**Kick-off: two-component adhesive dispensing machine**

Makers of power modules and circuit boards need to lay beads of filled two-part thermal adhesive without mixing by hand or throwing away half-cured stock. We will build them an enclosed, floor-standing machine that meters, mixes and lays the adhesive. It is built to order, about 60 a year.

**Work**
- The first part is a flat-based module, 110 x 70 mm and 15 to 40 mm high. An operator sets it down by hand, up to 2 mm out of place. The work table must carry 15 kg of fixtures and parts.
- Mix ratio 1:1 to 4:1 by volume, 50 ml/min of mixed adhesive at any ratio, up to 10 bar. The fillers are abrasive, and mixed adhesive hardens within minutes.
- The needle returns to a point within 0.02 mm and crosses the work at 250 mm/s or more. It is cleaned, purged and checked without an operator.

**Site**
- Indoors, 15 to 35 °C, two shifts. The bay is 1.2 m wide, 1.6 m deep and 2.2 m high, over everything that sticks out before the services are connected. Mass is at most 500 kg, and two people must be able to roll it into place.
- Supplies: 220 V single phase, 2 kW; air at 6 bar in 8 mm tube; both components under pressure from the customer's pail pumps, on M14 x 1.5 hose couplings at the rear.
- Loading happens every minute or so and must be safe to ISO 13855 without a restart from cold.

**Cost**
Parts and labour should stay under 30,000 euros a machine.

We have our own cutting, forming, welding, machining, painting and assembly shops. Regular suppliers cover castings, mouldings, extrusions, rubber, springs, gears, surface treatment and circuit boards.

# The design

**1. What the needle has to reach**

The part needs only 110 x 70 mm of movement. The needle must also clean and purge itself, and those stations stand on either side of a 360 mm table. The wiper is 217 mm left of centre and the purge cup 224 mm right, 441 mm apart, so X gets 500 mm. Y gets 300 mm, to bring the part forward for loading and a needle sensor under the tip. Z gets 100 mm. The tip then moves from 3 to 103 mm above the nest, over a 40 mm part and over the stations.

**2. Move the table, not the bridge**

A travelling bridge would keep the part still. It would also have to carry the beam, the X axis and the head, with a screw on each side kept in step. A moving table carries 15 kg plus about 7 kg of its own on one screw, so I fix the bridge.

The beam is aluminium, 150 x 24 mm, on legs 716 mm apart. With about 21 kg of saddle and head at mid-span it sags 206 x 716³ / (48 x 69,000 x 172,800) = 0.13 mm as a simple beam. The bolted-on X channel and the gussets reduce that. The sag repeats, and the height sensor measures the part from the same head.

**3. One linear module, three lengths**

Three bought axes would be quick but would strain the cost aim. I use one section, 120 wide and 68 mm high: an extruded channel, two 15 mm rails, a 16 mm ball screw and a 400 W servo. The three channels use 1.55 m a machine, or 93 m a year from one die. Belts would be cheaper, but they stretch, and 0.02 mm leaves no room for that.

- **Force, X and Y:** 2π x 0.9 x 1.27 N m / 10 mm = 718 N. The loaded table at 1 g asks for 216 N and the saddle with its head 206 N.
- **Force, Z:** a 5 mm lead gives 1,436 N. Lifting an 11 kg head at 1 g takes 216 N. The motor has a spring brake, since a ball screw runs back when power is lost.
- **Speed:** X and Y are set to 300 mm/s; at 3,000 rpm the screw could give 500.
- **Guides:** if all 21 kg hung at the pumps, 220 mm ahead of the X rails, the moment is 45 N m. Over rails 68 mm apart that is about 330 N a block, plus 50 N of weight. Accelerating X at 1 g adds about 530 N sideways, since its blocks sit only 43 mm apart along the rail. The rating is 4.61 kN.

Y and Z have a 128 mm carriage. On X it would lengthen the module by 42 mm, and the module already reaches the beam's end, so X has an 86 mm one.

**4. Metering abrasive paste**

Gear pumps grind the filler between their teeth. Piston pumps must stop to refill. I choose two progressive cavity pumps, with a stainless rotor in a fluororubber stator. They run continuously and reverse to suck back a drip. Displacement is 4 x 0.75 x 7 x 20 = 420 mm³ a turn, or 46 ml/min at 110 rpm. The two speeds set the ratio. At 4:1 the total is 46 + 12 = 58 ml/min.

At 10 bar the fluid takes 10⁶ x 0.42 x 10⁻⁶ / 2π = 0.07 N m. The rest of the motor's 1.5 N m is for stator friction. A regulator beside each pump evens out the pail pumps' pressure, and a sensor in each side of the manifold watches the outlet.

**5. Nothing hardens in the pumps or manifold**

The components have separate passages through manifold and outlet and first meet in a throw-away static mixer, held by one hand nut. A plastic mixer 141 mm long will not hold a needle to 0.02 mm, so a ball plunger presses the needle into the corner of a metal fork just above its tip. A spent mixer snaps out to the front.

The wiper pinches tape round the needle and winds it on. The purge cup stands on a weighing cell, which also checks each pump's dose.

**6. A part that is only roughly placed**

Pins would need a new nest for each outline. Vacuum holds the part, a camera finds it and a laser measures its height.

**7. Loading without a cold start**

An interlocked door opened every minute would be slow, so the front stays open behind a light curtain. Stopping takes an estimated 80 ms, which asks for 2,000 mm/s x 0.08 s = 160 mm. At the front end of its travel the table's edge is still 273 mm from the beams. The curtain stops the axes and pumps but leaves mains and vacuum on. The stop button and lift door also drop the contactors and dump the air.

**8. Flat deck, ordinary frame**

A machined weldment would be accurate but dear. I weld the base from 38.1 mm tube and lay on it a ground steel deck 15 mm thick, on eight peel shims that take up the frame's error. An aluminium deck would weigh a third as much but bend three times as far. By the usual rule that three of the four castors carry the load, each must take 500 / 3 = 167 kg, so I buy 200 kg castors. Levelling feet then lift them clear.

**9. Cables and hoses**

The head's leads and adhesive hoses rise behind the right leg, run through a chain behind X, and arch over to the head. A smaller chain serves the table. The clips on the head plate keep pull off the plugs of camera, light and height sensor.

**How the pieces are made, at 60 a year**

- Frame: sawn tube, drilled in jigs, welded and coated. No dies.
- Panels and doors: laser-cut and folded. Slots in the wall panels take up welding error.
- Module bases and covers: extruded, then machined only at seats and holes.
- Plates, carriages and housings: milled aluminium, with most holes reached from two sides; a few simple plates are laser-cut. One dowel of each pair stands in a slot, so their spacing need not be held.
- Mixer nut, outlet, spindles and motor flanges: turned.
- Wiper body, jaws, spool cover and cup holder: milled acetal, which adhesive hardly sticks to.
- Bought: rails, screws, servos, drives, rotor and stator sets, gear motors, regulators, sensors, computer and PLC.

**Assembly and service**

1. Weld and coat the base; fit feet, castors, electrics, drawer, panels and doors.
2. Shim the deck and screw it down.
3. Build Y on the deck, then the stations, chain and table.
4. Dowel and bolt the bridge, then build X on it.
5. Build saddle, Z and head as a unit and lower it onto X; add the X chain and the pump controller.
6. Lower the hood with its lift door; hang its panels last.

The hood panels unscrew from outside. With the manifold off and a set screw loosened through the inlet port, a worn stator and rotor come out downward.

**Check against the brief**

- Part size and height: met; the tip covers the whole part from 3 to 103 mm above the nest.
- Part up to 2 mm out of place: the nest still holds it, as its ends overlap the 100 mm pocket by at least 5 - 2 = 3 mm; finding it by camera is to be tested.
- Table load 15 kg: met; at 1 g it takes 216 N of the drive's 718 N, and with the load at a corner about 0.5 kN a guide block of 4.61 kN.
- Ratio 1:1 to 4:1: met by pump speed; dose accuracy to be tested.
- 50 ml/min within 10 bar: to be tested. The pumps displace at least 58, but in a 1.8 mm needle alone a 5 Pa s fluid would lose about 5 bar, and one of 10 Pa s nearly 10. So the needle has a 2.4 mm bore, with a fork to fit: the 10 bar falls to 10 x (1.8 / 2.4)⁴ = 3.2 bar, at the price of a wider bead. The mixer's 2.2 mm outlet adds about 1 bar. Much thicker pastes will still run slower: the pumps slow from 8 bar, which needle and outlet alone reach at 10 x 8 / 4.2 = 19 Pa s. The buyer must name viscosity and bead width, to size the needle.
- 0.02 mm return: to be tested at the needle.
- 250 mm/s: met, 300.
- Unattended cleaning, purging and checking: provided; to be tested with hardening adhesive.
- Bay: met with the doors shut. It is 1,032 mm over the feet, 1,391 from handle to air regulator and 1,945 to the beacon. The open lift door makes it about 1,790 deep; the buyer must say whether the space in front is free.
- Mass 500 kg: 420 kg estimated, to be weighed. Rolling by two people: to be tested.
- Air and adhesive connections: met, 8 mm and M14 x 1.5 at the rear.
- Two shifts at up to 35 °C with abrasive fillers: to be tested, for stator wear and cabinet heat.
- 2 kW: the units' ratings add up to 1,890 W before losses, and more than 110 W of losses would break the limit at full load. The real cycle's draw must be worked out, and the drives' torque capped if it is too high; then to be measured.
- ISO 13855: to be tested; the estimated 80 ms asks for 160 mm of the 273 mm there. The light curtain does not stop the wiper, whose jaws can nip a fingertip in their 8 mm gap. They do it with 17 N, and 17 / 140 = 0.12 of what ISO/TS 15066 allows on a finger; the winder only draws tape off a reel held by a felt washer, but snagged tape can pull with 0.6 N m / 7 mm = 86 N. No stop cuts the winder's 24 V, so the safety relay has to switch it.
- Loading without a cold restart: met; the operator only presses reset.
- 30,000 euros: not costed; parts prices and shop hours are to be added up before release. The shared module, sheet and tube that need no dies, and one cabinet door for both hands serve it.

Weak spots still open: X can use its full travel only with Z raised, so the PLC must limit X until then. On a Z overrun the tip meets the bare nest before the carriage meets its buffers, so the throw-away mixer gives first. The tip has 3 mm, the buffers start after 8: the nest must come down about 10 mm, which still lets the tip reach a 15 mm part. Over a part, the PLC must limit Z by the measured height.

design.py (build123d, millimetres) builds the pieces and their assembly, and ends with product, the parts list, where each made piece names the folder of its shop programs. Its other words: bodies: what moves as one, the first standing still; joins: how the copies of a body hold; joints: a tree, each at 0 in the pose drawn; stops: copies that meet at the end of a range; loops: pins that close a linkage; couples: gears, screws, belts and cables; cables: drawn only; order: each copy with the way it comes from, and how far; show: about six seconds of the product at work; carries: the load of its use; yearly: how many are made in a year; spec: the ratings, loads, sizes and flows of such a product; drives: what moves each axis; tools: tool points with their payload. Part 1 of 6:

FILE: design.py
"""Enclosed two-component adhesive dispensing machine.

A table on Y runs under a fixed bridge. The bridge carries X, X carries Z, and Z carries two progressive cavity
pumps that feed one static mixer. x = 0 is the cabinet's middle, y = 0 its front face and z = 0 the floor.
"""

import math
from collections import defaultdict

from build123d import *


# ---- Threads and screws ------------------------------------------------------------------------------------------
PITCH = {3: 0.5, 4: 0.7, 5: 0.8, 6: 1, 8: 1.25, 16: 2}
TAP_DRILL = {3: 2.5, 4: 3.3, 5: 4.2, 6: 5, 8: 6.8, 16: 14}
TAP_DEPTH = {3: 8, 4: 10, 5: 12, 6: 14, 8: 19}
CLEAR = {3: 3.4, 4: 4.5, 5: 5.5, 6: 6.6, 8: 9}
COUNTERBORE = {3: 6.1, 4: 7.6, 5: 9.5, 6: 11, 8: 14.5}
CAP_HEAD = {3: (5.5, 2.5), 4: (7, 3), 5: (8.5, 4), 6: (10, 5), 8: (13, 6)}  # ISO 4762: head, key
BUTTON_HEAD = {3: (5.7, 2), 4: (7.6, 2.5), 5: (9.5, 3), 6: (10.5, 4)}  # ISO 7380: head, key
COUNTERSINK = 2.24  # ISO 10642: head, in diameters
NUT = {3: (5.5, 2.4), 4: (7, 3.2), 5: (8, 4.7), 6: (10, 5.2), 16: (24, 8)}  # ISO 4032, and 4035 for M16: flats, height
CLINCH = {3: (4.2, 6.3, 1.5), 4: (5.4, 7.9, 2), 5: (6.4, 8.7, 2)}  # self-clinching nut: hole, body, height
RIVET_HOLE, RIVET_HEAD, RIVET_RISE = {5: 7, 6: 9}, {5: 10, 6: 12}, 1  # blind rivet nuts: M5 with a flat head, M6 countersunk
EARTH_STUD = 5
WASHER = (4.3, 9, 0.8)  # ISO 7089 M4
SCREW_LENGTHS = (5, 6, 8, 10, 12, 16, 20, 25, 30, 35, 40, 45, 50, 55, 60, 70)
G18, G18_PITCH, G18_DRILL = 9.728, 0.907, 8.8  # ISO 228 G1/8
G14, G14_PITCH = 13.157, 1.337  # ISO 228 G1/4
DOWEL, DOWEL_LENGTH = 5, 16  # ISO 2338
LEAD_IN, SLIP = 0.5, 0.06  # chamfer of each seat; play of each pilot
DOWEL_SEAT, DOWEL_SLOT_W, DOWEL_SLOT_RUN = DOWEL_LENGTH / 2 + 0.5, DOWEL + 0.03, 2  # one dowel of each pair stands in a slot
RING_CORD, RING_SEAT = 1.5, 1.2  # O-rings, squeezed by a fifth

# ---- Stock -------------------------------------------------------------------------------------------------------
TUBE, SILL, TUBE_R, BASE_WALL, HOOD_WALL = 38.1, 25.4, 4, 3.18, 2.1
THIN, SHEET, STOUT, HEAVY = 1.21, 1.52, 1.9, 2.66  # sheet gauges; the inside bend radius is one thickness
EDGE_BREAK = 0.3  # ground off the cut edges of the outer panels before they are coated

# ---- Base cabinet ------------------------------------------------------------------------------------------------
WIDTH, DEPTH, BASE_LOW, BASE_TOP, ROOF = 980, 1280, 83, 615, 1740
INNER_W, INNER_D = WIDTH - 2 * TUBE, DEPTH - 2 * TUBE
POST_X = (WIDTH - TUBE) / 2
FLOOR_Z, CEILING_Z = BASE_LOW + TUBE, BASE_TOP - TUBE
BASE_MID, BASE_OPEN = (BASE_LOW + BASE_TOP) / 2, CEILING_Z - FLOOR_Z
BAY_W = 165
BAY_X = (BAY_W - INNER_W) / 2
DOORWAY_W = INNER_W - BAY_W - TUBE
DOORWAY_X, DOORWAY_TOP = (INNER_W - DOORWAY_W) / 2, 482
BEARER_Y, FLOOR_BEARER_Y, BEARER_SCREW_X = (200, 500, 800, 1100), (500, 900), 260
SILL_SCREW_Y, FLOOR_LAP = (270, 690, 1110), 0.8
FOOT_PLATE, FOOT_PLATE_T, FOOT_D = 164, 9.53, 90
CASTOR_X, CASTOR_Y, CASTOR_HOLES, CASTOR_H, CASTOR_WHEEL, CASTOR_TRAIL = 367, 40, 60, 72.5, 62, 17
PANEL_FLANGE, PANEL_GAP, BASE_PANEL_SCREWS = 28, 2, (-150, 150)
STRIP_W, STRIP_T, STRIP_BACK, STRIP_SHORT, PANEL_SLOT = 20, 4.76, 4.5, 8, 8.5  # tapped strips behind the wall panels
VENT_SLOT, VENT_PITCH = 5, 10
FAN, FAN_T, FAN_HOLES, GUARD_T, SIDE_FAN_AT, HOOD_FAN_AT = 120, 25, 105, 2, (0, -60), (250, 400)
DOOR_GAP, DOOR_LIFT, DOOR_FLANGE = 2.5, 2, 22
DOOR_W, DOOR_H = (DOORWAY_W - 3 * DOOR_GAP) / 2, DOORWAY_TOP - FLOOR_Z - 2 * DOOR_LIFT
PIVOT_IN, PIVOT_Y, PIVOT_D, PIVOT_H, DOOR_SWING = 20, 10, 7, 4, 136
PIVOT_X = DOORWAY_W / 2 - DOOR_GAP - PIVOT_IN
DOOR_EARTH, FLOOR_EARTH_Y, FRAME_EARTH = (40, 12), 75, (390, 400)
EARTH_LOOP = (120, 12)  # reach and rise of the slack in each cabinet door's earth lead
CATCH_X, CATCH_Y, CATCH_HOLES = 50, 29, 30
PULL_IN, PULL_FACE, PULL_CUT, PULL_HOLES = 45, (42, 98), (26, 68), 84
DRAWER_W, DRAWER_H, DRAWER_FLANGE, DRAWER_GAP = 532, 53, 18, 2
DRAWER_OPEN = CEILING_Z - DOORWAY_TOP - TUBE
DRAWER_Z = CEILING_Z - DRAWER_OPEN / 2
FILLER_W, FILLER_Y = (DOORWAY_W - DRAWER_W) / 2 - DRAWER_GAP, 2.4
SLIDE_L, SLIDE_T, SLIDE_Y, SLIDE_TRAVEL = 300, 12.7, 24, 200
TRAY_W, TRAY_D, TRAY_H, TRAY_Y = DRAWER_W + 2 * (DRAWER_GAP - SLIDE_T), 320, 44, 4
SLIDE_FIXED_HOLES, SLIDE_MOVING_HOLES, CARRIER_L, CARRIER_T = (40, 250), (70, 220), 324, 4.76
COMPUTER, COMPUTER_Y, COMPUTER_SCREWS = (158, 430, 446), 30, ((-50, 50), (170, 390))
ISOLATOR_AT, ISOLATOR_HOLES, SOCKET_AT, SERVICE_EARTH = (0, 190), 36, (0, 80), (45, 110)  # on the service panel
AIR_SET_AT, AIR_SET_HOLES, FEED_INLETS = (0, -20), 54, ((-30, -170), (30, -170))
SOCKET_D, UNION_D, UNION_ENDS = 20, 14, (20, 18)  # M20 x 1.5 mains socket, M14 x 1.5 bulkhead union

# ---- Hood --------------------------------------------------------------------------------------------------------
OPENING_W, OPENING_TOP, BROW_R = 816, 1222, 30
FASCIA_W, FASCIA_D, HOOD_H = (WIDTH - OPENING_W) / 2, 100, ROOF - BASE_TOP
FASCIA_X = (WIDTH - FASCIA_W) / 2
HOOD_SIDE, HOOD_MID_Y = DEPTH - FASCIA_D - 2 * TUBE, (DEPTH + FASCIA_D) / 2
HOOD_OPEN = HOOD_H - THIN - TUBE - SILL
HOOD_MID = BASE_TOP + SILL + HOOD_OPEN / 2
HOOD_PANEL_SCREWS, HOOD_EARTHS = (-420, 0, 420), (0, 420)
WINDOW, WINDOW_DROP, WINDOW_LAP, WINDOW_T = (760, 480), 190, 24, 4
BUTTON_X, STOP_Z, STOP_HOLE, BUTTON_HOLE = 448, 1166, 22.3, 16.2  # IEC 60947-5-1 holes, 22 and 16 mm
BUTTON_Z = [1094 - 53 * k for k in range(4)]
TIE_BAR_Z, TIE_BAR_HOLES, TIE_BAR, TIE_STANDOFF = (1110, 951), 45, (58, 9, 3.04), 50
HATCH, HATCH_AT, HATCH_COVER, HATCH_SCREWS = (72, 300), (48, 1055), (88, 340), (60, 320)  # way to the buttons' backs
CURTAIN, CURTAIN_AT, CURTAIN_SLOT = (30, 600, 12), (20, 931), (8, 580)  # the beams reach from the sill to the door's lip
CURTAIN_BEHIND, CURTAIN_HOLES = 7, ((14,), (-275, 275))  # the bar's middle and its screws, from the beams
BEACON_AT, BEACON_HOLES, BEACON_H = (445, 64), 32, 205
LIFT_W, LIFT_H, LIFT_LIP = OPENING_W - 5, ROOF - OPENING_TOP, 25
LIFT_PIVOT, LIFT_DEEP, LIFT_SWING = (56, ROOF - 14), 96, 80
PAD_HOLES, PAD_W, PAD_T, PAD_SLANT = 45, 22, 9.53, 45  # welded pads for the lift door's pins
PIN_D, PIN_THREAD, PIVOT_BUSH = 8, 11, (10, 15, 4)  # ISO 7379 8 x M6; the bush's body, flange and length
SCREEN, SCREEN_AT, KEY_NOTCH, KEY_NOTCH_X = (338, 213), (102, 1434), (74, 15), 105
MONITOR_KEYS_AT = (KEY_NOTCH_X, -(SCREEN[1] + KEY_NOTCH[1]) / 2)
MONITOR, VESA, STRAP_W, STRAP_FOOT = (372, 252, 34), 75, 110, 26  # VESA MIS-D 75
HANDLE_L, HANDLE_Z, HANDLE_D, HANDLE_WALL, HANDLE_END, HANDLE_OUT, HANDLE_SOCKET = 466, 1241, 25.4, 2, 50, 38, 25
HANDLE_H, HANDLE_HOLES, HANDLE_SINK = HANDLE_OUT + 17, 442, 6.5
RIB_X, RIB_TOE, RIB_KNEES, RIB_EARTH = 395, 14, (200, 380), (80, 1655)
STRUT_FOOT, STRUT_HEAD = (34, 1345), (52, 1590)  # y and z of the gas springs' pins
STRUT_L, STRUT_STROKE, STRUT_ROD, STRUT_TUBE, STRUT_EYE, STRUT_PINS = 385, 150, 8, 18, 10, (12, 25)
BUFFER_D, BUFFER_LONG, BUFFER_SHORT, BUFFER_STUD = 12, 16, 4, (4, 8)
DOOR_STOP, DOOR_STOP_Z, DOOR_STOP_HOLES = (44, 26, 46), 1254, (30, 10)
DOOR_BUFFER_D, DOOR_BUFFER_H, DOOR_BUFFER_STUD = 25, 15, (6, 18)
SWITCH_L, SWITCH_GAP = 46, 3  # a slammed door's ribs meet the door stops before its skin reaches the switch
DOOR_STOP_Y, SWITCH_OUT = SHEET + DOOR_BUFFER_H, DOOR_BUFFER_H - SWITCH_GAP

# ---- Deck and bridge ---------------------------------------------------------------------------------------------
DECK_STOCK, DECK_T, DECK_GAP, DECK_EARTH = 19.05, 15, 2, (300, 680)  # 2 mm come off each face of the levelled plate
SHIM, DECK_SHIM = (6.6, 28), 1  # bore and outside; peeled until the deck lies unstrained on the welded bearers
DECK_Z = BASE_TOP + DECK_SHIM + DECK_T
GROMMET_D, GROMMETS = 60, {
    "bridge": (348, 927), "left leg": (-358, 927), "Y motor": (110, 938), "table": (110, 740),
    "controller": (345, 610), "wiper": (-282, 668), "post": (405, 145),
}
BRIDGE_Y, BRIDGE_W, BRIDGE_D, BEAM_TOP, BEAM_T, LEG_T = 800, 736, 150, 997, 24, 20
LEG_X, LEG_SCREWS, LEG_DOWELS = (BRIDGE_W - LEG_T) / 2, (-58, 0, 58), (-29, 29)
SHOE, SHOE_SCREWS, SHOE_DOWELS = (72, 180, 20), (50, 140), ((-25, -45), (25, 45))
LEG_H = BEAM_TOP - BEAM_T - DECK_Z - SHOE[2]
GUSSET, GUSSET_T, GUSSET_TIP, GUSSET_Y = (82, 90), 18, 10, -62
GUSSET_ALONG, GUSSET_DOWN = (20, 46), (30, 56)
CHAIN_TRAY, CHAIN_TRAY_SCREWS, CHAIN_TRAY_SCREW_Z = (690, 100, 18), (-300, -100, 100, 300), 990

# ---- Linear module: x along it from the motor's flange, z up from its seat
MODULE_W, MODULE_H, MODULE_FLOOR, MODULE_WALL, MODULE_WALL_H, MODULE_GROOVES = 120, 68, 11, 8, 45, (26, 42)
PLATE_T, AXIS_Z, BASE_END_SCREWS, MOUNT_Y = 12, 34, (-44, -15, 15, 44), 15
PLATE_DOWELS, THRUST_DOWELS, SEAT_DOWEL_IN = (-34, 34), (-21, 21), 30  # they hold servo and both bearings on one line
RAIL_Y, RAIL_Z, RAIL_W, RAIL_H, RAIL_PITCH, RAIL_START = 34, 10, 15, 10, 40, 82  # miniature 15 profile rail
BLOCK, BLOCK_HOLES, BLOCK_TOP = (42, 32, 12), (20, 25), 26
SCREW_D, JOURNAL_D, DRIVE_D, TAIL_D = 16, 12, 10, 10
BALL_NUT_D, BALL_NUT_L, BALL_NUT_FLANGE, BALL_NUT_PCD = 28, 57, (48, 40, 10), 38  # DIN 69051 form B
SERVO, SERVO_L, BRAKE_L, SERVO_PILOT, SERVO_PCD, SERVO_SHAFT, SERVO_FLANGE = 60, 91, 30, 50, 70, (14, 30), 8
SERVO_TORQUE = 1.27  # N m
COUPLING_AT, COUPLING_L, COUPLING_D, COUPLING_SCREWS, JOURNAL_AT = 12.5, 34, 30, ((10.5, 5), (10.5, 29)), 47
FIXED_BEARING, TAIL_BEARING = (12, 28, 8), (10, 26, 8)  # 7001 and 6000
TAIL_SINK, TAIL_FLOAT = 0.5, 1  # the tail bearing's depth in the end plate, and its room to float behind
THRUST_AT, THRUST_T, THRUST_EYE = 59, 20, 22
SHOULDER_AT = THRUST_AT + 2 * FIXED_BEARING[2]
CAP, CAP_T, CAP_HOLES, CAP_PINCH = 40, 4.76, 29, 0.3  # the outer rings stand proud, so that the cap always clamps them
TRAVEL_FROM, TRAVEL_TAIL = 91, 36  # leaves 7 mm from each limit to its buffers: 8 ms of delay and 1 g from 300 mm/s
SHORT_CARRIAGE, LONG_CARRIAGE = 86, 128
EAR_SCREWS = {SHORT_CARRIAGE: (-31, 31), LONG_CARRIAGE: (-56, -31, 31, 56)}
EAR_Y, EAR_W, EAR_LOW, EAR_TOP, CARRIAGE_W, CARRIAGE_TOP, BELLY_W, BELLY_LOW = 55, 10, 46, 72, 102, 53, 35, 14
BLOCK_SCREW_SINK = 14.5
GREASE_Z, GREASE_WAY, NIPPLE_THREAD, NIPPLE_BODY, NUT_NIPPLE_SLANT = 49.5, 2.5, 4, (5.5, 8), 18  # M4 nipples
COVER_W, COVER_T, COVER_LOW, COVER_BEVEL, COVER_SCREW_Y = 97, 2, 54.5, 5, 20
COVER_SEAT = MODULE_H - COVER_T
NEAR_BUFFERS, FAR_BUFFERS = ((-24, 42), (24, 42)), ((-40, 38), (40, 38))
END_CAP_SCREWS = ((-56, 8), (56, 8), (-56, 35), (56, 35))  # into the walls; the upper pair takes the far buffers' push
MOTOR_COVER_ROOM, MOTOR_COVER_SCREW_Z, LEAD_GROMMET_D = 4, (18, 50), 20
LOUVRE, LOUVRE_PITCH, LOUVRE_SLANT, LOUVRE_ROWS = (17, 4), 8, 60, ((-51, 15), (-41, 33))
FLAG_T, FLAG_W, FLAG_AT, FLAG_OUT, FLAG_LOW, FLAG_SCREW_Z, FLAG_HOLES = 0.91, 18, 9, 10, 35, 56, 9
SENSOR_Z, SENSOR_HOLES, HOME_GAP, FLAG_BLADE, OVERTRAVEL = 20, 14, 23, 12, 1  # the blade keeps a limit dark into the buffers
AXES = {  # stroke, screw lead, carriage, distance from the motor end of travel as drawn, mounting screws along it
    "X": dict(stroke=500, lead=10, carriage=SHORT_CARRIAGE, drawn=263, mounts=(110, 280, 450, 610), brake=False),
    "Y": dict(stroke=300, lead=10, carriage=LONG_CARRIAGE, drawn=150, mounts=(110, 280, 480), brake=False),
    "Z": dict(stroke=100, lead=5, carriage=LONG_CARRIAGE, drawn=99, mounts=(100, 200, 300), brake=True),
}
X_MOTOR_X, NEEDLE_X, Z_OFFSET, HEAD_Z, Z_CARRIAGE_UP = -345, 13, 12, 1045, 2

# ---- Saddle: x from the Z module's middle, y from the bridge's, z from the X carriage's ears
SADDLE_Z, SADDLE_T, SADDLE_X, SADDLE_Y = BEAM_TOP + EAR_TOP, 15, (-60, 72), (-83, 62)
Z_PLATE_T, Z_PLATE_Z, Z_PLATE_SCREWS, SADDLE_GUSSET_X = 12, (-112, 205), (-26, 0, 26), (-44, 42)
CHAIN_ARM, CHAIN_ARM_T, CHAIN_ARM_SCREW_Y = (36, 165), 9.53, (15, 38)
MAST, MAST_Z, MAST_SCREWS = (130, 130, 50), 205, ((-42, 180), (42, 180))
MAST_UNIONS, MAST_WINDOW_AT = ((-46, 100), (46, 100)), (0, 62)

# ---- Cable chains: pitch, link height and width, bend at each pin, links below and above, the pin that takes the slack -
CHAINS = {
    "X": dict(pitch=47, height=32, width=84, wall=3.5, bend=45, below=4, above=4, slack=11, holes=48, foot=1),
    "Y": dict(pitch=26, height=16, width=28, wall=2, bend=60, below=4, above=6, slack=10, holes=9,
              foot=EAR_TOP - 17 - 26 * math.sqrt(3)),
}
X_CHAIN_Y, Y_CHAIN_X, Y_CHAIN_END, CHAIN_FOOT, CHAIN_PLAY = 927, 110, 100, 1, 5

# ---- Head: origin on the mixer's axis at the manifold's top ---------------------------------------------------------
PUMP, PUMP_X, PUMP_H, PUMP_SCREWS, PUMP_FOOT_Y = 46, 25, 100, ((-16, 16), (16, 69)), 17
INLET_Z, CHAMBER_D, ELBOW_OUT, ELBOW_H = 82, 16, 34, 85
STATOR_D, STATOR_L, STATOR_PITCH, ROTOR_D, ECCENTRIC = 20, 44, 20, 7, 0.75  # 0.42 ml a turn
STATOR_KEY, STATOR_KEY_L, STATOR_KEY_AT, STATOR_RING_D = 2.5, 8, (-10.3, 0), 25.5
JOINT_Z, JOINT_BALL, JOINT_HEAD, JOINT_PIN, JOINT_ROCK, ROD_NECK = (50.5, 72.5), 7, 10.5, 2.5, 0.5, 4.5  # the coupling rod's joints
ROD_SLANT = math.degrees(math.atan2(ECCENTRIC, JOINT_Z[1] - JOINT_Z[0]))
PILOT_D, PILOT_H, BEARING_HOUSING_H, CORNER_SCREWS, FLANGE_SCREW_Y = 26, 3, 38, 36.4, 17.5
SEAL, PUMP_BEARING, PUMP_BEARING_Z, WEEP_Z = (8, 22, 7), (8, 19, 6), 13, 8  # 698 bearings
MOTOR_FLANGE_D, MOTOR_FLANGE_H, MOTOR_FLANGE_BORE, MOTOR_FLANGE_BEVEL, KEY_Z = 44, 13, 16, 1.5, 5
GEAR_MOTOR_D, GEAR_MOTOR_L, GEAR_MOTOR_PILOT, GEAR_MOTOR_PCD, GEAR_MOTOR_SHAFT = 36, 110, 22, 28, 8
SPINDLE_TIP, SPINDLE_HEAD, SPINDLE_COLLAR, SPINDLE_SOCKET = (6, 13), (15, 22), 11, 18
SPINDLE_GROOVE, SPINDLE_FLAT = (7.6, 0.9), 9  # DIN 471 groove for an 8 mm shaft
SPINDLE_Z = PUMP_H + PUMP_BEARING_Z + 2 * PUMP_BEARING[2]
SPINDLE_L = SPINDLE_Z - INLET_Z + 4
MANIFOLD_W, MANIFOLD_H, MANIFOLD_WAIST, MANIFOLD_KNEE, MANIFOLD_BAND = 96, 79, 84, (32, 38), (18, 1.5)
MANIFOLD_SCREW_Z, PASSAGE_D, PASSAGE_X, CROSS_Z, MANIFOLD_SINK = (-12, -31, -52), 5.2, 6.5, -21, 36
OUTLET_D, OUTLET_T, OUTLET_SCREW_X, OUTLET_PORT, OUTLET_PORT_X = 52, 10, 20, 3.8, 5
NOSE_THREAD, NOSE_PITCH, NOSE_L, NOSE_RELIEF, SPIGOT = 22, 1.5, 12, (19.6, 3.15), (17, 5)  # bell-inlet mixer
MIXER_NUT_D, MIXER_NUT_H, MIXER_NUT_TIP, MIXER_NUT_CONE, MIXER_NUT_FLOOR = 28, 26, 17, 7, 8
MIXER_D, MIXER_L, BELL, NEEDLE_TIP = 11, 141, (19.5, 9), -281
LUER_THREAD, LUER_PITCH, LUER_L = 7.8, 2.5, 5  # ISO 80369-7 lock fitting
MIXER_Z = -MANIFOLD_H - OUTLET_T - NOSE_L
PUMP_PLATE_T, PUMP_PLATE_Z, PUMP_PLATE_SCREWS = 18, (-60, 95), ((-25, 25), (-42, 44))
HEAD_FACE, HEAD_T = PUMP / 2 + PUMP_PLATE_T, 12
HEAD_W, HEAD_LOW, HEAD_SHOULDER, HEAD_TOP, HEAD_NECK, TONGUE_W, TONGUE_LOW = 190, -137, 110, 235, 70, 44, -274
GUIDE_H, GUIDE_T, GUIDE_SCREWS = 30, 6, ((-14, 14), (-268, -250))
FORK_W, FORK_Z, FORK_TIP, FORK_GAP, NEEDLE_D, NEEDLE_BORE = 16, (7.5, 13), 5, 3.25, 3.05, 2.4
PLUNGER_AT, PLUNGER_L, PLUNGER_BALL, PLUNGER_STROKE = (-1.1, sum(FORK_Z) / 2), 7, 1.5, 0.4  # M3 ball plunger
LEAD_CLIPS = {"height sensor": (4, -91, 215), "ring light": (4, -73, 195), "camera": (5, -55, 215)}  # lead, x, z
CLIP_REACH, CLIP_RISE = 9, 4.5
CAMERA_X, CAMERA_PLATE, CAMERA_PLATE_T, CAMERA_PLATE_Z = -65, 60, 6.35, (-264, -82)
CAMERA_FACE = HEAD_FACE - CAMERA_PLATE_T
CAMERA_PLATE_SCREWS, CAMERA_MOUNT_SCREWS = ((-24, 24), (-93, -111)), ((-18.5, 18.5), (-122, -140))
CAMERA, CAMERA_Z, CAMERA_SCREWS, CAMERA_MOUNT = (29, 42), -146, ((-8, 8), (-124, -138)), (46, 28, 6)
LIGHT_D, LIGHT_H, LIGHT_EYE, LIGHT_Z, LIGHT_HOLES, LIGHT_SCREWS = 44, 26, 24, -188, 35, ((-18.5, 18.5), (-166, -176))
LASER, LASER_AT, LASER_SCREWS = (54, 20, 26), (-8, -251), ((-24, -244), (12, -258))
TIE_MOUNTS, TIE_MOUNT, TIE_MOUNT_HOLES = (((-26, -199), 90), ((16, -228), -40)), (17, 7, 2), 10  # place and slant
REGULATOR_X, REGULATOR_Z, REGULATOR_HOLES, REGULATOR_BLOCK, REGULATOR_BODY = 120, 35, 32, (44, 58, 26), 30
PILOT_PORT, FEED_PORTS = (24, -62), (15, 43)  # the outlet stands in front of the inlet
FEED_HOSE, PUMP_HOSE, SUPPLY_HOSE, HOSE_END_L, HOSE_END_THREAD = 22, 16, 10, 36, 9
PRESSURE_SENSOR = (14, 12)  # across its flats, and proud of the manifold
HANGER_T, HANGER_SCREWS, HANGER_Z = 4.76, ((84, 20), (84, 38)), (-97, 10, 50)
HANGER_LEGS = {"Left": (93, 122), "Right": (114, 143)}
NEEDLE_Y = BRIDGE_Y + SADDLE_Y[0] - Z_PLATE_T - EAR_TOP - HEAD_T - HEAD_FACE

# ---- Table and deck stations -------------------------------------------------------------------------------------
TABLE, TABLE_GRID, TABLE_Z = (360, 274, 12), 50, DECK_Z + EAR_TOP
NEST, NEST_X, NEST_SCREWS, NEST_PORT_Z, NEST_GALLERY = (126, 90, 45), 16, ((-25, 25), (-25, 25)), 26, 4.2
NEST_POCKET, NEST_SUCTION, VACUUM_PORT, ELBOW_PORT = (100, 30, 1), (-30, 0, 30), (160, 108), (20, 16)
STAND, STAND_T, STAND_X, STAND_FOOT, STAND_SLOTS, STAND_SCREWS = (56, 76), 3.42, -148, 40, (40, 26), ((-18, 18), (-22,))
NEEDLE_SENSOR, NEEDLE_SENSOR_HOLES, NEEDLE_SENSOR_EYE = (66, 50, 14), 30, 20
STAND_Y = 105  # behind the height sensor's path while the needle is anywhere over the nest
SCALE_X, SCALE_BASE, SCALE_BASE_X, SCALE_SCREWS = 224, (80, 80, 14), -10, (66, 66)
CELL, SCALE_STOPS, PAN = (50, 30, 47), (20, 46), (57, 60, 6.35)
CELL_FIXED, CELL_LIVE = ((19, -8), (19, 8)), ((-19, -8), (-19, 8))  # its screws below and above
CELL_PAD, CELL_EYE, CELL_SPAN, CELL_WEB = (12, 1.5), 12, 16, 0.4
SCALE_STOP_H, SCALE_STOP_GAP = 40, 0.3
HOLDER, HOLDER_FLOOR, HOLDER_HOLES, CUP = (56, 56, 57), 9, 24, (49, 91)
WIPER_X, WIPER_BASE, WIPER_BASE_X, WIPER_SCREWS = -278, (100, 70, 7.94), -12, (80, 50)
WIPER_POST, WIPER_POST_HOLES, WIPER_BODY = (25, 38, 74), 22, (68, 60, 74)
WIPER_TOP = WIPER_BASE[2] + WIPER_POST[2] + WIPER_BODY[2]
WIPER_PLATE_X, WIPER_PLATE_T, WIPER_PLATE_SCREWS = (-36, 90), 4.76, ((-26, -18), (-26, 18), (26, -18), (26, 18))
SPOOL_AT, SPOOL, SPOOL_CORE, SPOOL_HUB, SPOOL_CHEEK = (0, 37), (62, 25), 14, 7, 2  # room for 1.15 rolls
WIPER_MOTOR_D, WIPER_MOTOR_L, WIPER_MOTOR_HOLES, WIPER_SHAFT = 25, 52, 17, 4
WIPER_WALL, WIPER_SCREW_X, WIPER_SINK = 6, 6, 25
SPOOL_PLAY, SPOOL_COVER_T, TAPE_MOUTH, KNOB_AT, KNOB = 1, 35, (10, 52), (-14, 38), (32, 14)
SPOOL_COVER_DOWELS, SPOOL_MAGNET_AT, MAGNET, MAGNET_PRESS = ((-27, 67), (27, 8)), (-27, 8), (6, 3), 0.1
REEL_X, REEL_D, ROLL_D, ROLL_CORE, REEL_H, REEL_RISER = -12, 80, 72, 45, 14, 3
REEL_FELT = (8.2, 16, 3.5)  # bore, outside and free thickness of the reel's drag washer
GRIPPER_X, GRIPPER, GRIPPER_HOLES, FINGER_X, JAW, JAW_TRAVEL = 61, (50, 30, 28), (40, 22), 12, (24, 41, 20), 3
GRIPPER_Y, DRIP_HOLE = -21, 10  # the gripper stands before the needle, so that drips fall past it into the tray
JAW_LIFT, JAW_SINK, JAW_OPEN, FINGER_T, FINGER_H = 2, 5, 8, 6, 14
JAW_PAD = (JAW_OPEN - FINGER_T) / 2 - FINGER_X
TAPE_POSTS, TAPE_POST_L, REEL_PIN = ((GRIPPER_X - 6.4, -35), (GRIPPER_X, 19), (GRIPPER_X, -45)), 24, (8, 30)
DRIP_TRAY, DRIP_TRAY_X, DRIP_TRAY_Z, DRIP_ARM = (64, 13), 55, 41, 20
CONTROLLER, CONTROLLER_AT = (194, 170, 104), (344, 354)
CONTROLLER_BRACKET, CONTROLLER_SCREWS, CONTROLLER_FOOT_SCREWS = (150, 28, 23), ((-40, 40), (15,)), ((-65, 65), (18,))

# ---- Electrical plate: x as in the cabinet, y up from the duct's middle, z toward the doors
PANEL_Y, PANEL_Z, PANEL_X, PANEL_T, PANEL_LIP, PANEL_SHIM = 478, 320, (-280, 400), 2.28, 36, 4
MAINS_GUARD_X, MAINS_GUARD_Y, MAINS_GUARD_H, MAINS_GUARD_FOOT = (-255, 375), (-187, 32), 125, 20
MAINS_GUARD_SCREWS, MAINS_GUARD_VENTS, MAINS_GUARD_VENT_L = ((-266, 386), (-165, -55)), 24, 90
DUCT_X, DUCT, DUCT_PITCH, DUCT_SCREWS = (-250, 370), (60, 80), 20, (-230, 60, 350)
DUCT_WINDOWS, DUCT_WINDOW = (-80, 200), (140, 44)
DIN_RAILS = {"Long": (-250, 190, -115), "Short": (-250, -70, 125)}  # EN 60715 TH35-7.5: from, to, height
DIN_UNITS = {  # rail, place along it, width, height, depth
    "Safety relay": ("Long", -220, 45, 100, 110), "Power supply": ("Long", -150, 63, 110, 113),
    "Contactor": ("Long", (-70, -10), 45, 77, 86), "Terminal row": ("Long", 70, 100, 50, 44),
    "Breaker": ("Long", 160, 36, 82, 70), "PLC": ("Short", -160, 150, 90, 80),
}
FILTER_AT, FILTER_HOLES = (270, -115), 104
DRIVE, DRIVE_X, DRIVE_Y, DRIVE_HOLES = (44, 150, 150), (210, 270, 330), 150, 166
BOARD, BOARD_AT, BOARD_HOLES, STANDOFF_H = (180, 90, 1.6), (60, 125), ((-84, 10, 84), (-22, 22)), 12 - PANEL_T
BOARD_PLUGS = {name: (DUCT_PITCH * (k - 4), y) for y, row in (
    (-35, ("supply", "X sensors", "Y sensors", "Z sensors", "needle sensor", "scale", "height sensor", "buttons", "monitor")),
    (35, ("left fan", "right fan", "hood fan", "ring light", "wiper", "valves", "beacon"))) for k, name in enumerate(row)}
BOARD_HEADER = (0, -5)
EARTH_AT, VALVES_AT, VALVE_HOLES, VALVE_PORTS = (360, -115), (120, 1060), 96, (-30, -18, -6, 6, 18, 30)
PILOT_SETS_AT, PILOT_SET, PILOT_SET_HOLES, PILOT_SET_PORTS = ((-40, 1100), (25, 1100)), (30, 30, 40), 44, ((7, 16), (-7, 30))


# ==== Modelling helpers =============================================================================================
LOW, HIGH = (Align.CENTER, Align.CENTER, Align.MIN), (Align.CENTER, Align.CENTER, Align.MAX)
ORIGIN = [(0, 0)]
SIDES = {  # outward normal and local x of each side; on upright sides local y points up
    "+X": ((1, 0, 0), (0, 1, 0)), "-X": ((-1, 0, 0), (0, -1, 0)), "+Y": ((0, 1, 0), (-1, 0, 0)),
    "-Y": ((0, -1, 0), (1, 0, 0)), "+Z": ((0, 0, 1), (1, 0, 0)), "-Z": ((0, 0, -1), (1, 0, 0)),
}


def on(side, level, points=ORIGIN):
    """Places on a face that looks toward side; points give the two other coordinates, in the order x, y, z."""
    k, (normal, across) = "XYZ".index(side[1]), SIDES[side]
    return [Location(Plane((*p[:k], level, *p[k:]), across, normal)) for p in points]


def pair(pitch, about=0):
    return about - pitch / 2, about + pitch / 2


def grid(us, vs):
    return [(u, v) for u in us for v in vs]


def corners(width, height=None, about=(0, 0)):
    return grid(pair(width, about[0]), pair(height or width, about[1]))


def bolt_circle(diameter, about=(0, 0)):
    return corners(diameter / math.sqrt(2), about=about)


def shifted(points, du, dv=0):
    return [(u + du, v + dv) for u, v in points]


def symmetric(half):
    """An outline from its right half."""
    return [*half, *[(-u, v) for u, v in reversed(half) if u]]


def outline(points, mode=Mode.ADD):
    turning = sum(a[0] * b[1] - a[1] * b[0] for a, b in zip(points, [*points[1:], points[0]]))
    return Polygon(*(points if turning > 0 else points[::-1]), align=None, mode=mode)


def block(xs, ys, zs, mode=Mode.ADD):
    with Locations((sum(xs) / 2, sum(ys) / 2, sum(zs) / 2)):
        Box(*(abs(b - a) for a, b in (xs, ys, zs)), mode=mode)


def boss(places, diameter, height):
    with Locations(*places):
        Cylinder(diameter / 2, height, align=LOW)


def hexagon(places, flats, height, mode=Mode.ADD):
    with BuildSketch(*map(Plane, places)) as section:
        RegularPolygon(flats / 2, 6, major_radius=False)
    extrude(section.sketch, amount=height, mode=mode)


def turned(profile):
    """Revolves (radius, z) points about z."""
    with BuildSketch(Plane.XZ) as section:
        outline(profile)
    revolve(section.sketch, Axis.Z)


def drill(places, diameter, depth, point=False):
    with Locations(*places):
        Cylinder(diameter / 2, depth, align=HIGH, mode=Mode.SUBTRACT)
    if point:
        with Locations(*[place * Pos(0, 0, -depth) for place in places]):
            Cone(0, diameter / 2, diameter / 2 / math.tan(math.radians(70)), align=HIGH, mode=Mode.SUBTRACT)


def tap(places, size, depth=None):
    """A blind tapped hole, drilled three pitches deeper than its thread."""
    depth = depth or TAP_DEPTH[size]
    drill(places, TAP_DRILL[size], depth + 3 * PITCH[size], point=True)
    drill(places, size, depth)


def counterbore(places, size, through, sink=None):
    drill(places, CLEAR[size], through)
    drill(places, COUNTERBORE[size], sink or size + 0.5)


def seat(places, diameter, depth):
    """A fitting bore with its lead-in."""
    drill(places, diameter, depth)
    with Locations(*places):
        Cone(diameter / 2, diameter / 2 + LEAD_IN, LEAD_IN, align=HIGH, mode=Mode.SUBTRACT)


def flush_rivet_hole(places):
    with Locations(*places):
        CounterSinkHole(RIVET_HOLE[6] / 2, RIVET_HEAD[6] / 2, BASE_WALL, 90)


def dowel_hole(places):
    drill(places, DOWEL - 0.2, DOWEL_LENGTH / 2 + 2, point=True)
    seat(places, DOWEL, DOWEL_SEAT)


def dowel_pair(places, through=None, slot_depth=DOWEL_SEAT):
    """A reamed hole that locates the piece, and a slot that points at it and only keeps the piece square."""
    (hole, slot), half = places, DOWEL_SLOT_W / 2
    if through:
        seat([hole], DOWEL, through)
    else:
        dowel_hole([hole])
    mouth = Plane(slot.position, slot.position - hole.position, slot.z_axis.direction)
    seat([mouth.location * Pos(x, 0, 0) for x in pair(DOWEL_SLOT_RUN)], DOWEL_SLOT_W, slot_depth)
    with BuildSketch(Plane(mouth.origin, mouth.y_dir, mouth.x_dir)) as section:
        outline(symmetric([(half, -slot_depth), (half, -LEAD_IN), (half + LEAD_IN, 0)]))
    extrude(section.sketch, amount=DOWEL_SLOT_RUN / 2, both=True, mode=Mode.SUBTRACT)


def window(places, size, depth, radius=2):
    with BuildSketch(*map(Plane, places)) as opening:
        RectangleRounded(*size, radius)
    extrude(opening.sketch, amount=-depth, mode=Mode.SUBTRACT)


def slots(places, length, width, depth, slant=0):
    with BuildSketch(*map(Plane, places)) as opening:
        SlotOverall(length, width, rotation=slant)
    extrude(opening.sketch, amount=-depth, mode=Mode.SUBTRACT)


def fold(plane, path, thickness, length, radii=None):
    """Sheet with square bends along path, its metal on the left, centred on plane. radii: inside radii by corner."""
    path = [Vector(*p) for p in path]
    ways = [(b - a).normalized() for a, b in zip(path, path[1:])]
    lefts = [Vector(-way.Y, way.X) * thickness for way in ways]
    other = [path[0] + lefts[0], *[p + a + b for p, a, b in zip(path[1:], lefts, lefts[1:])], path[-1] + lefts[-1]]
    with BuildSketch(plane) as section:
        outline([(p.X, p.Y) for p in path + other[::-1]])
        for k in range(1, len(path) - 1):
            inside = (radii or {}).get(k, thickness)
            inner, outer = (other[k], path[k]) if ways[k - 1].cross(ways[k]).Z > 0 else (path[k], other[k])
            fillet(section.vertices().sort_by_distance(inner)[0], inside)
            fillet(section.vertices().sort_by_distance(outer)[0], inside + thickness)
    extrude(section.sketch, amount=length / 2, both=True)


def pan(width, height, flange, thickness):
    """A panel with its face on z = 0 and four flanges folded up."""
    for plane, span, length in ((Plane.XZ, width, height), (Plane.YZ, height, width)):
        path = [(-span / 2, flange), (-span / 2, 0), (span / 2, 0), (span / 2, flange)]
        fold(plane, path, thickness, length - 4 * thickness)


def tube(plane, length, wall, height=TUBE):
    with BuildSketch(plane) as section:
        RectangleRounded(TUBE, height, TUBE_R)
        RectangleRounded(TUBE - 2 * wall, height - 2 * wall, TUBE_R - wall, mode=Mode.SUBTRACT)
    extrude(section.sketch, amount=length / 2, both=True)


def panel_screws(opening, heights):
    """Places on a wall panel's face, over the middles of its two strips."""
    return grid(pair(opening - STRIP_W), heights)


def wall_panel(opening, height, heights, thickness):
    """A sheet with a flange above and below. It is screwed on from outside, and its slots take up the welded frame's error."""
    half = height / 2 - PANEL_GAP
    fold(Plane.YZ, [(-half, PANEL_FLANGE), (-half, 0), (half, 0), (half, PANEL_FLANGE)], thickness, opening - 2 * PANEL_GAP)
    slots(on("+Z", thickness, panel_screws(opening, heights)), PANEL_SLOT, CLEAR[5], thickness)


def panel_strip(height, heights):
    with BuildPart() as strip:
        Box(STRIP_W, height - 2 * STRIP_SHORT, STRIP_T, align=LOW)
        drill(on("+Z", STRIP_T, grid([0], heights)), 5, STRIP_T)
    return strip.part


def fan_grille(at, thickness):
    rows = [at[1] + VENT_PITCH * k for k in range(-4, 5)]
    slots(on("+Z", thickness, grid(pair(FAN * 0.4, at[0]), rows)), FAN * 0.35, VENT_SLOT, thickness)
    drill(on("+Z", thickness, corners(FAN_HOLES, about=at)), CLEAR[4], thickness)


# ==== Sizes that follow from the axes' table ========================================================================
def module_length(axis):
    return TRAVEL_FROM + AXES[axis]["stroke"] + AXES[axis]["carriage"] + TRAVEL_TAIL


def carriage_at(axis):
    return TRAVEL_FROM + AXES[axis]["drawn"] + AXES[axis]["carriage"] / 2


def rail_length(axis):
    return AXES[axis]["stroke"] + AXES[axis]["carriage"] + 2 * (TRAVEL_FROM - RAIL_START)


def rail_holes(axis):
    count = rail_length(axis) // RAIL_PITCH
    return [rail_length(axis) / 2 + RAIL_PITCH * (k - (count - 1) / 2) for k in range(count)]


def seat_dowels(axis):
    """The near dowel locates a module on its seat; the far one stands in a slot and only squares it."""
    return AXES[axis]["mounts"][0] + SEAT_DOWEL_IN, AXES[axis]["mounts"][-1] - SEAT_DOWEL_IN


def sensor_places(axis):
    """Limit, home and limit. The flag's blade reaches a limit's beam only past the end of the stroke."""
    start, beyond = TRAVEL_FROM + FLAG_AT, FLAG_BLADE / 2 + OVERTRAVEL
    return start - beyond, start - beyond + HOME_GAP, start + AXES[axis]["stroke"] + beyond


def servo_plugs(length):
    """The power and the encoder plug, from the flange."""
    return -30, 14 - length


def block_places(carriage):
    return corners(carriage - BLOCK[0] - 1, 2 * RAIL_Y)


def block_screws(carriage):
    return [p for at in block_places(carriage) for p in corners(*BLOCK_HOLES, about=at)]


def grease_ports(carriage):
    points, side = grid(pair(carriage - BLOCK[0] - 1), [GREASE_Z]), EAR_Y + EAR_W / 2
    return on("-Y", -side, points) + on("+Y", side, points[::-1])


def chain_bends(axis, travel=0):
    """The angle at each free pin of a chain whose moving end has gone so far away from the loop."""
    c = CHAINS[axis]
    first = c["below"] - travel / (2 * c["pitch"])
    turns = 180 // c["bend"]
    return [c["bend"] * max(0, min(1, k - first + 1, first + turns - k)) for k in range(c["below"] + turns - 1 + c["above"])]


def stop_pin(opened=0):
    """y and z of the pin that limits the lift door, as the door sees it when opened so far."""
    slant = math.radians(PAD_SLANT - opened)
    return LIFT_PIVOT[0] - PAD_HOLES * math.sin(slant), LIFT_PIVOT[1] - PAD_HOLES * math.cos(slant)


def chain_rise(axis):
    c = CHAINS[axis]
    return c["pitch"] / math.tan(math.radians(c["bend"] / 2))


Z_AXIS_X = NEEDLE_X + Z_OFFSET
Y_MOTOR_Y = NEEDLE_Y + carriage_at("Y")
Z_MOTOR_Z = HEAD_Z + Z_CARRIAGE_UP + carriage_at("Z")
X_EARS = X_MOTOR_X + carriage_at("X") - Z_AXIS_X
CHAIN_TRAY_Z = SADDLE_Z + SADDLE_T + CHAIN_ARM_T - chain_rise("X")
Y_CHAIN_ANCHOR = NEEDLE_Y + Y_CHAIN_END - CHAINS["Y"]["pitch"] * (CHAINS["Y"]["above"] - CHAINS["Y"]["below"])
WINDOW_SCREWS = grid((-WINDOW[0] / 2, 0, WINDOW[0] / 2), pair(WINDOW[1] + WINDOW_LAP, -WINDOW_DROP))
STRUT_SHUT = math.dist(STRUT_FOOT, STRUT_HEAD)


# ==== Base cabinet ==================================================================================================
def make_base_post():
    with BuildPart() as post:
        tube(Plane.XY, BASE_TOP - BASE_LOW, BASE_WALL)
    return post.part


def make_bay_post():
    with BuildPart() as post:
        tube(Plane.XY, BASE_OPEN, BASE_WALL)
        drill(on("+Y", TUBE / 2), CLEAR[4], BASE_WALL)  # lets the air out during welding
    return post.part


def make_base_strip():
    return panel_strip(BASE_OPEN, BASE_PANEL_SCREWS)


def make_side_rail():
    with BuildPart() as rail:
        tube(Plane.XZ, INNER_D, BASE_WALL)
        flush_rivet_hole(on("+Z", TUBE / 2, [(0, y - DEPTH / 2) for y in SILL_SCREW_Y]))
    return rail.part


def make_cross_rail():
    with BuildPart() as rail:
        tube(Plane.YZ, INNER_W, BASE_WALL)
        for side, level in zip(("-Z", "+Z"), pair(TUBE)):
            flush_rivet_hole(on(side, level, grid(pair(2 * BEARER_SCREW_X), [0])))
    return rail.part


def make_floor_bearer():
    with BuildPart() as rail:
        tube(Plane.YZ, INNER_W, BASE_WALL, SILL)
        flush_rivet_hole(on("+Z", SILL / 2, grid(pair(2 * BEARER_SCREW_X), [0])))
    return rail.part


def make_door_rail():
    with BuildPart() as rail:
        tube(Plane.YZ, INNER_W, BASE_WALL)
        drill(on("+Z", TUBE / 2, grid(pair(2 * PIVOT_X, DOORWAY_X), [PIVOT_Y - TUBE / 2])), RIVET_HOLE[5], BASE_WALL)
    return rail.part


def make_drawer_rail():
    catches = [x for at in pair(2 * CATCH_X) for x in pair(CATCH_HOLES, at)]
    with BuildPart() as rail:
        tube(Plane.YZ, DOORWAY_W, BASE_WALL)
        drill(on("-Z", -TUBE / 2, grid(pair(2 * PIVOT_X), [PIVOT_Y - TUBE / 2])), RIVET_HOLE[5], BASE_WALL)
        drill(on("-Z", -TUBE / 2, grid(catches, [CATCH_Y - TUBE / 2])), 4, BASE_WALL)
    return rail.part


def make_foot_plate():
    """Origin under the cabinet's corner."""
    with BuildPart() as plate:
        with BuildSketch():
            RectangleRounded(FOOT_PLATE, FOOT_PLATE, TUBE_R, align=Align.MIN)
        extrude(amount=FOOT_PLATE_T / 2, both=True)
        drill(on("+Z", FOOT_PLATE_T / 2, [(TUBE / 2, TUBE / 2)]), 16, FOOT_PLATE_T)
        drill(on("+Z", FOOT_PLATE_T / 2, corners(CASTOR_HOLES, about=(WIDTH / 2 - CASTOR_X, CASTOR_Y))), 6, FOOT_PLATE_T)
    return plate.part


def air_screws():
    return [*grid(pair(VALVE_HOLES, VALVES_AT[0]), VALVES_AT[1:]), *[(u, y) for x, y in PILOT_SETS_AT for u in pair(PILOT_SET_HOLES, x)]]


def make_floor():
    doors = [p for x in pair(2 * (PIVOT_X - DOOR_EARTH[0]), DOORWAY_X) for p in ((x, FLOOR_EARTH_Y), (-x, DEPTH - FLOOR_EARTH_Y))]
    with BuildPart() as floor:
        block(pair(INNER_W + 2 * FLOOR_LAP), pair(INNER_D, DEPTH / 2), (0, SHEET))
        drill(on("+Z", SHEET, grid(pair(2 * BEARER_SCREW_X), FLOOR_BEARER_Y)), CLEAR[6], SHEET)
        drill(on("+Z", SHEET, shifted(grid(*COMPUTER_SCREWS), BAY_X, COMPUTER_Y)), CLEAR[5], SHEET)
        drill(on("+Z", SHEET, air_screws()), CLINCH[5][0], SHEET)
        drill(on("+Z", SHEET, [FRAME_EARTH, *doors]), EARTH_STUD, SHEET)
    return floor.part


def make_side_panel():
    with BuildPart() as panel:
        wall_panel(INNER_D, BASE_OPEN, BASE_PANEL_SCREWS, THIN)
        fan_grille(SIDE_FAN_AT, THIN)
    return panel.part


def make_service_panel():
    with BuildPart() as panel:
        wall_panel(BAY_W, BASE_OPEN, BASE_PANEL_SCREWS, SHEET)
        drill(on("+Z", SHEET, corners(ISOLATOR_HOLES, about=ISOLATOR_AT)), CLEAR[4], SHEET)
        drill(on("+Z", SHEET, grid(pair(AIR_SET_HOLES), AIR_SET_AT[1:])), CLEAR[4], SHEET)
        drill(on("+Z", SHEET, [SOCKET_AT]), SOCKET_D + 0.3, SHEET)
        drill(on("+Z", SHEET, [SERVICE_EARTH]), EARTH_STUD, SHEET)
        drill(on("+Z", SHEET, [ISOLATOR_AT, AIR_SET_AT, *FEED_INLETS]), UNION_D + 0.3, SHEET)
    return panel.part


def make_vent_strip():
    with BuildPart() as strip:
        Box(DOORWAY_W, DRAWER_OPEN, SHEET, align=LOW)
        slots(on("+Z", SHEET, [(2 * VENT_PITCH * k, 0) for k in range(-15, 16)]), DRAWER_OPEN - 24, VENT_SLOT, SHEET, 90)
    return strip.part


def make_cabinet_door():
    """The pivots lie toward +x."""
    pull = PULL_IN - DOOR_W / 2
    with BuildPart() as door:
        pan(DOOR_W, DOOR_H, DOOR_FLANGE, SHEET)
        window(on("+Z", SHEET, [(pull, 0)]), PULL_CUT, SHEET)
        drill(on("+Z", SHEET, grid([pull], pair(PULL_HOLES))), CLINCH[3][0], SHEET)
        drill(on("+Y", DOOR_H / 2, [(DOOR_W / 2 - PIVOT_IN, PIVOT_Y)]), PIVOT_D + 0.4, DOOR_H)
        drill(on("+Y", DOOR_H / 2, [(DOOR_W / 2 - PIVOT_IN - DOOR_EARTH[0], DOOR_EARTH[1])]), EARTH_STUD, DOOR_H)
    return door.part


def make_drawer_front():
    with BuildPart() as front:
        pan(DRAWER_W, DRAWER_H, DRAWER_FLANGE, SHEET)
        window(on("+Z", SHEET), PULL_CUT[::-1], SHEET)
        drill(on("+Z", SHEET, grid(pair(PULL_HOLES), [0])), CLINCH[3][0], SHEET)
    return front.part


def make_drawer_tray():
    half, flat = TRAY_W / 2, TRAY_D - 2 * SHEET
    holes = [(SLIDE_Y + y - TRAY_Y, DRAWER_H / 2 - SHEET) for y in SLIDE_MOVING_HOLES]
    with BuildPart() as tray:
        fold(Plane.XZ.offset(-flat / 2), [(-half, TRAY_H), (-half, 0), (half, 0), (half, TRAY_H)], SHEET, flat)
        fold(Plane.YZ, [(0, 0), (TRAY_D, 0), (TRAY_D, TRAY_H / 2)], SHEET, TRAY_W - 4 * SHEET)
        drill(on("+X", half, holes), CLEAR[4], TRAY_W)
    return tray.part


def make_drawer_filler():
    with BuildPart() as filler:
        Box(FILLER_W, DRAWER_OPEN, SHEET, align=LOW)
    return filler.part

def make_slide_carrier():
    with BuildPart() as carrier:
        block(pair(CARRIER_T), (TRAY_Y, CARRIER_L), pair(DRAWER_OPEN))
        drill(on("+X", CARRIER_T / 2, [(SLIDE_Y + y, 0) for y in SLIDE_FIXED_HOLES]), 4, CARRIER_T)
    return carrier.part


def din_rail_screws(rail):
    start, end, height = DIN_RAILS[rail]
    return [(start + 15, height), (end - 15, height)]


def electrical_screws():
    return [
        *din_rail_screws("Long"), *din_rail_screws("Short"), *grid(DUCT_SCREWS, [0]), *grid(*MAINS_GUARD_SCREWS),
        *grid(DRIVE_X, pair(DRIVE_HOLES, DRIVE_Y)), *grid(pair(FILTER_HOLES, FILTER_AT[0]), FILTER_AT[1:]),
    ]


def make_electrical_plate():
    """Lower than the welded frame's opening; shims fill the gap under the bearer."""
    low, high = FLOOR_Z - PANEL_Z, CEILING_Z - PANEL_SHIM - PANEL_Z
    with BuildPart() as plate:
        path = [(high, -PANEL_LIP), (high, 0), (low, 0), (low, -PANEL_LIP)]
        fold(Plane.YZ.offset(sum(PANEL_X) / 2), path, PANEL_T, PANEL_X[1] - PANEL_X[0])
        drill(on("+Y", high, grid(pair(2 * BEARER_SCREW_X), [PANEL_Y - BEARER_Y[1]])), CLEAR[6], BASE_OPEN)
        drill(on("+Z", 0, electrical_screws()), CLINCH[4][0], PANEL_T)
        drill(on("+Z", 0, shifted(grid(*BOARD_HOLES), *BOARD_AT)), CLINCH[3][0], PANEL_T)
        drill(on("+Z", 0, [EARTH_AT]), EARTH_STUD, PANEL_T)
        window(on("+Z", 0, grid(DUCT_WINDOWS, [0])), [size + 4 for size in DUCT_WINDOW], PANEL_T, 6)
    return plate.part


def make_mains_guard():
    """Covers the mains terminals and the duct, and comes off only with a key. No gap passes the 12 mm test finger of IP2X."""
    (left, right), (low, high), top, foot = MAINS_GUARD_X, MAINS_GUARD_Y, MAINS_GUARD_H, MAINS_GUARD_FOOT
    middle, length, rim = (left + right) / 2, high - low - 2 * THIN, DUCT[1] + PANEL_GAP
    vents = [middle + 2 * VENT_PITCH * (k - (MAINS_GUARD_VENTS - 1) / 2) for k in range(MAINS_GUARD_VENTS)]
    with BuildPart() as guard:
        hat = [(right + foot, THIN), (right, THIN), (right, top), (left, top), (left, THIN), (left - foot, THIN)]
        fold(Plane.XZ.offset(-low - length / 2), hat, THIN, length)
        fold(Plane.YZ.offset(middle), [(high, rim), (high, top), (low, top)], THIN, right - left - 4 * THIN)
        block((left - foot, right + foot), (-high, high), (0, rim), Mode.SUBTRACT)  # way out of the duct's ends
        slots(on("+Z", top, grid(vents, DIN_RAILS["Long"][2:])), MAINS_GUARD_VENT_L, VENT_SLOT, THIN, 90)
        drill(on("+Z", THIN, grid(*MAINS_GUARD_SCREWS)), CLEAR[4], THIN)
    return guard.part


def make_interface_board():
    with BuildPart() as board:
        Box(*BOARD, align=LOW)
        drill(on("+Z", BOARD[2], grid(*BOARD_HOLES)), 3.2, BOARD[2])
    return board.part


# ==== Hood ==========================================================================================================
def make_hood_post():
    middle = BASE_TOP + (HOOD_H - THIN) / 2
    with BuildPart() as post:
        tube(Plane.XY, HOOD_H - THIN, HOOD_WALL)
        for side, z in zip(("+Y", "+X"), HOOD_EARTHS):
            drill(on(side, TUBE / 2, [(0, HOOD_MID + z - middle)]), RIVET_HOLE[5], HOOD_WALL)
    return post.part


def make_hood_strip():
    return panel_strip(HOOD_OPEN, HOOD_PANEL_SCREWS)


def vented_tube(length, height=TUBE):
    """A hood rail, with a hole underneath that lets the air out during welding."""
    with BuildPart() as rail:
        tube(Plane.YZ, length, HOOD_WALL, height)
        drill(on("-Z", -height / 2), CLEAR[4], HOOD_WALL)
    return rail.part


def make_hood_side_rail():
    return vented_tube(HOOD_SIDE)


def make_hood_cross_rail():
    return vented_tube(INNER_W)


def make_front_sill():
    return vented_tube(OPENING_W, SILL)


def make_rear_sill():
    return vented_tube(INNER_W, SILL)


def make_side_sill():
    with BuildPart() as sill:
        tube(Plane.XZ, HOOD_SIDE, HOOD_WALL, SILL)
        drill(on("+Z", SILL / 2, [(0, y - HOOD_MID_Y) for y in SILL_SCREW_Y]), CLEAR[6], SILL)
        drill(on("+Z", SILL / 2, [(0, y - HOOD_MID_Y) for y in SILL_SCREW_Y]), COUNTERBORE[6], HOOD_WALL)
    return sill.part


def make_roof():
    with BuildPart() as roof:
        block(pair(WIDTH), (0, DEPTH - FASCIA_D), (0, THIN))
        fillet(roof.edges().filter_by(Axis.Z).group_by(Axis.Y)[-1], TUBE_R)
    return roof.part


def make_left_fascia():
    """Origin at the roof's height, on the front face."""
    with BuildPart() as fascia:
        fold(Plane.YZ, [(FASCIA_D, 0), (0, 0), (0, -HOOD_H)], SHEET, FASCIA_W, {1: BROW_R - SHEET})
    return fascia.part


def make_right_fascia():
    x, beacon = BUTTON_X - FASCIA_X, (BEACON_AT[0] - FASCIA_X, BEACON_AT[1])
    with BuildPart() as fascia:
        add(make_left_fascia())
        drill(on("-Y", 0, [(x, STOP_Z - ROOF)]), STOP_HOLE, SHEET)
        drill(on("-Y", 0, [(x, z - ROOF) for z in BUTTON_Z]), BUTTON_HOLE, SHEET)
        drill(on("-Y", 0, grid(pair(TIE_BAR_HOLES, x), [z - ROOF for z in TIE_BAR_Z])), CLEAR[3], SHEET)
        drill(on("+Z", 0, [beacon]), BUTTON_HOLE, SHEET)
        drill(on("+Z", 0, grid(pair(BEACON_HOLES, beacon[0]), beacon[1:])), CLEAR[4], SHEET)
    return fascia.part


def post_cheek(depth):
    with BuildPart() as cheek:
        block(pair(STOUT), (SHEET, depth), (-HOOD_H, -SHEET))
        fillet(cheek.edges().filter_by(Axis.X).sort_by_distance((0, 0, 0))[0], BROW_R - SHEET)
    return cheek.part


def make_outer_cheek():
    return post_cheek(FASCIA_D + 0.55)  # it reaches the tube's rounded corner


def make_hatch_cheek():
    """The right post's outer cheek: the stop button and the push buttons are fitted and wired through it."""
    with BuildPart() as cheek:
        add(make_outer_cheek())
        window(on("+X", STOUT / 2, shifted([HATCH_AT], 0, -ROOF)), HATCH, STOUT, 6)
        drill(on("+X", STOUT / 2, shifted(corners(*HATCH_SCREWS, about=HATCH_AT), 0, -ROOF)), CLINCH[3][0], STOUT)
    return cheek.part


def make_hatch_cover():
    with BuildPart() as cover:
        with BuildSketch():
            RectangleRounded(*HATCH_COVER, 6)
        extrude(amount=THIN)
        drill(on("+Z", THIN, corners(*HATCH_SCREWS)), CLEAR[3], THIN)
    return cover.part


def make_inner_cheek():
    with BuildPart() as cheek:
        add(post_cheek(FASCIA_D))
        drill(on("+X", STOUT / 2, shifted([STRUT_FOOT, LIFT_PIVOT, stop_pin()], 0, -ROOF)), CLEAR[6], STOUT)
        drill(on("+X", STOUT / 2, shifted(grid(*CURTAIN_HOLES), CURTAIN_AT[0], CURTAIN_AT[1] - ROOF)), CLEAR[4], STOUT)
        window(on("+X", STOUT / 2, shifted([CURTAIN_AT], 0, -ROOF)), CURTAIN_SLOT, STOUT)
    return cheek.part


def make_tie_bar():
    """Stands off inside the right post; the leads that run up it are tied to it."""
    with BuildPart() as bar:
        Box(*TIE_BAR, align=LOW)
        drill(on("+Z", TIE_BAR[2], grid(pair(TIE_BAR_HOLES), [0])), 3, TIE_BAR[2])
    return bar.part


def make_door_stop():
    (reach, foot, height), (out, up) = DOOR_STOP, DOOR_STOP_HOLES
    with BuildPart() as stop:
        fold(Plane.XY, [(0, foot), (0, 0), (reach, 0)], HEAVY, height)
        drill(on("-Y", 0, [(out, up)]), CLEAR[6], HEAVY)
        drill(on("-Y", 0, [(out, -up)]), 12, HEAVY)  # M12 x 1 for the door switch
    return stop.part


def make_hood_side_panel():
    with BuildPart() as panel:
        wall_panel(HOOD_SIDE, HOOD_OPEN, HOOD_PANEL_SCREWS, THIN)
        window(on("+Z", THIN, [(0, -WINDOW_DROP)]), WINDOW, THIN, BROW_R)
        drill(on("+Z", THIN, WINDOW_SCREWS), CLEAR[4], THIN)
    return panel.part


def make_side_window():
    with BuildPart() as pane:
        with BuildSketch():
            RectangleRounded(WINDOW[0] + 2 * WINDOW_LAP, WINDOW[1] + 2 * WINDOW_LAP, 10)
        extrude(amount=WINDOW_T)
        drill(on("+Z", WINDOW_T, shifted(WINDOW_SCREWS, 0, WINDOW_DROP)), 5.2, WINDOW_T)
    return pane.part
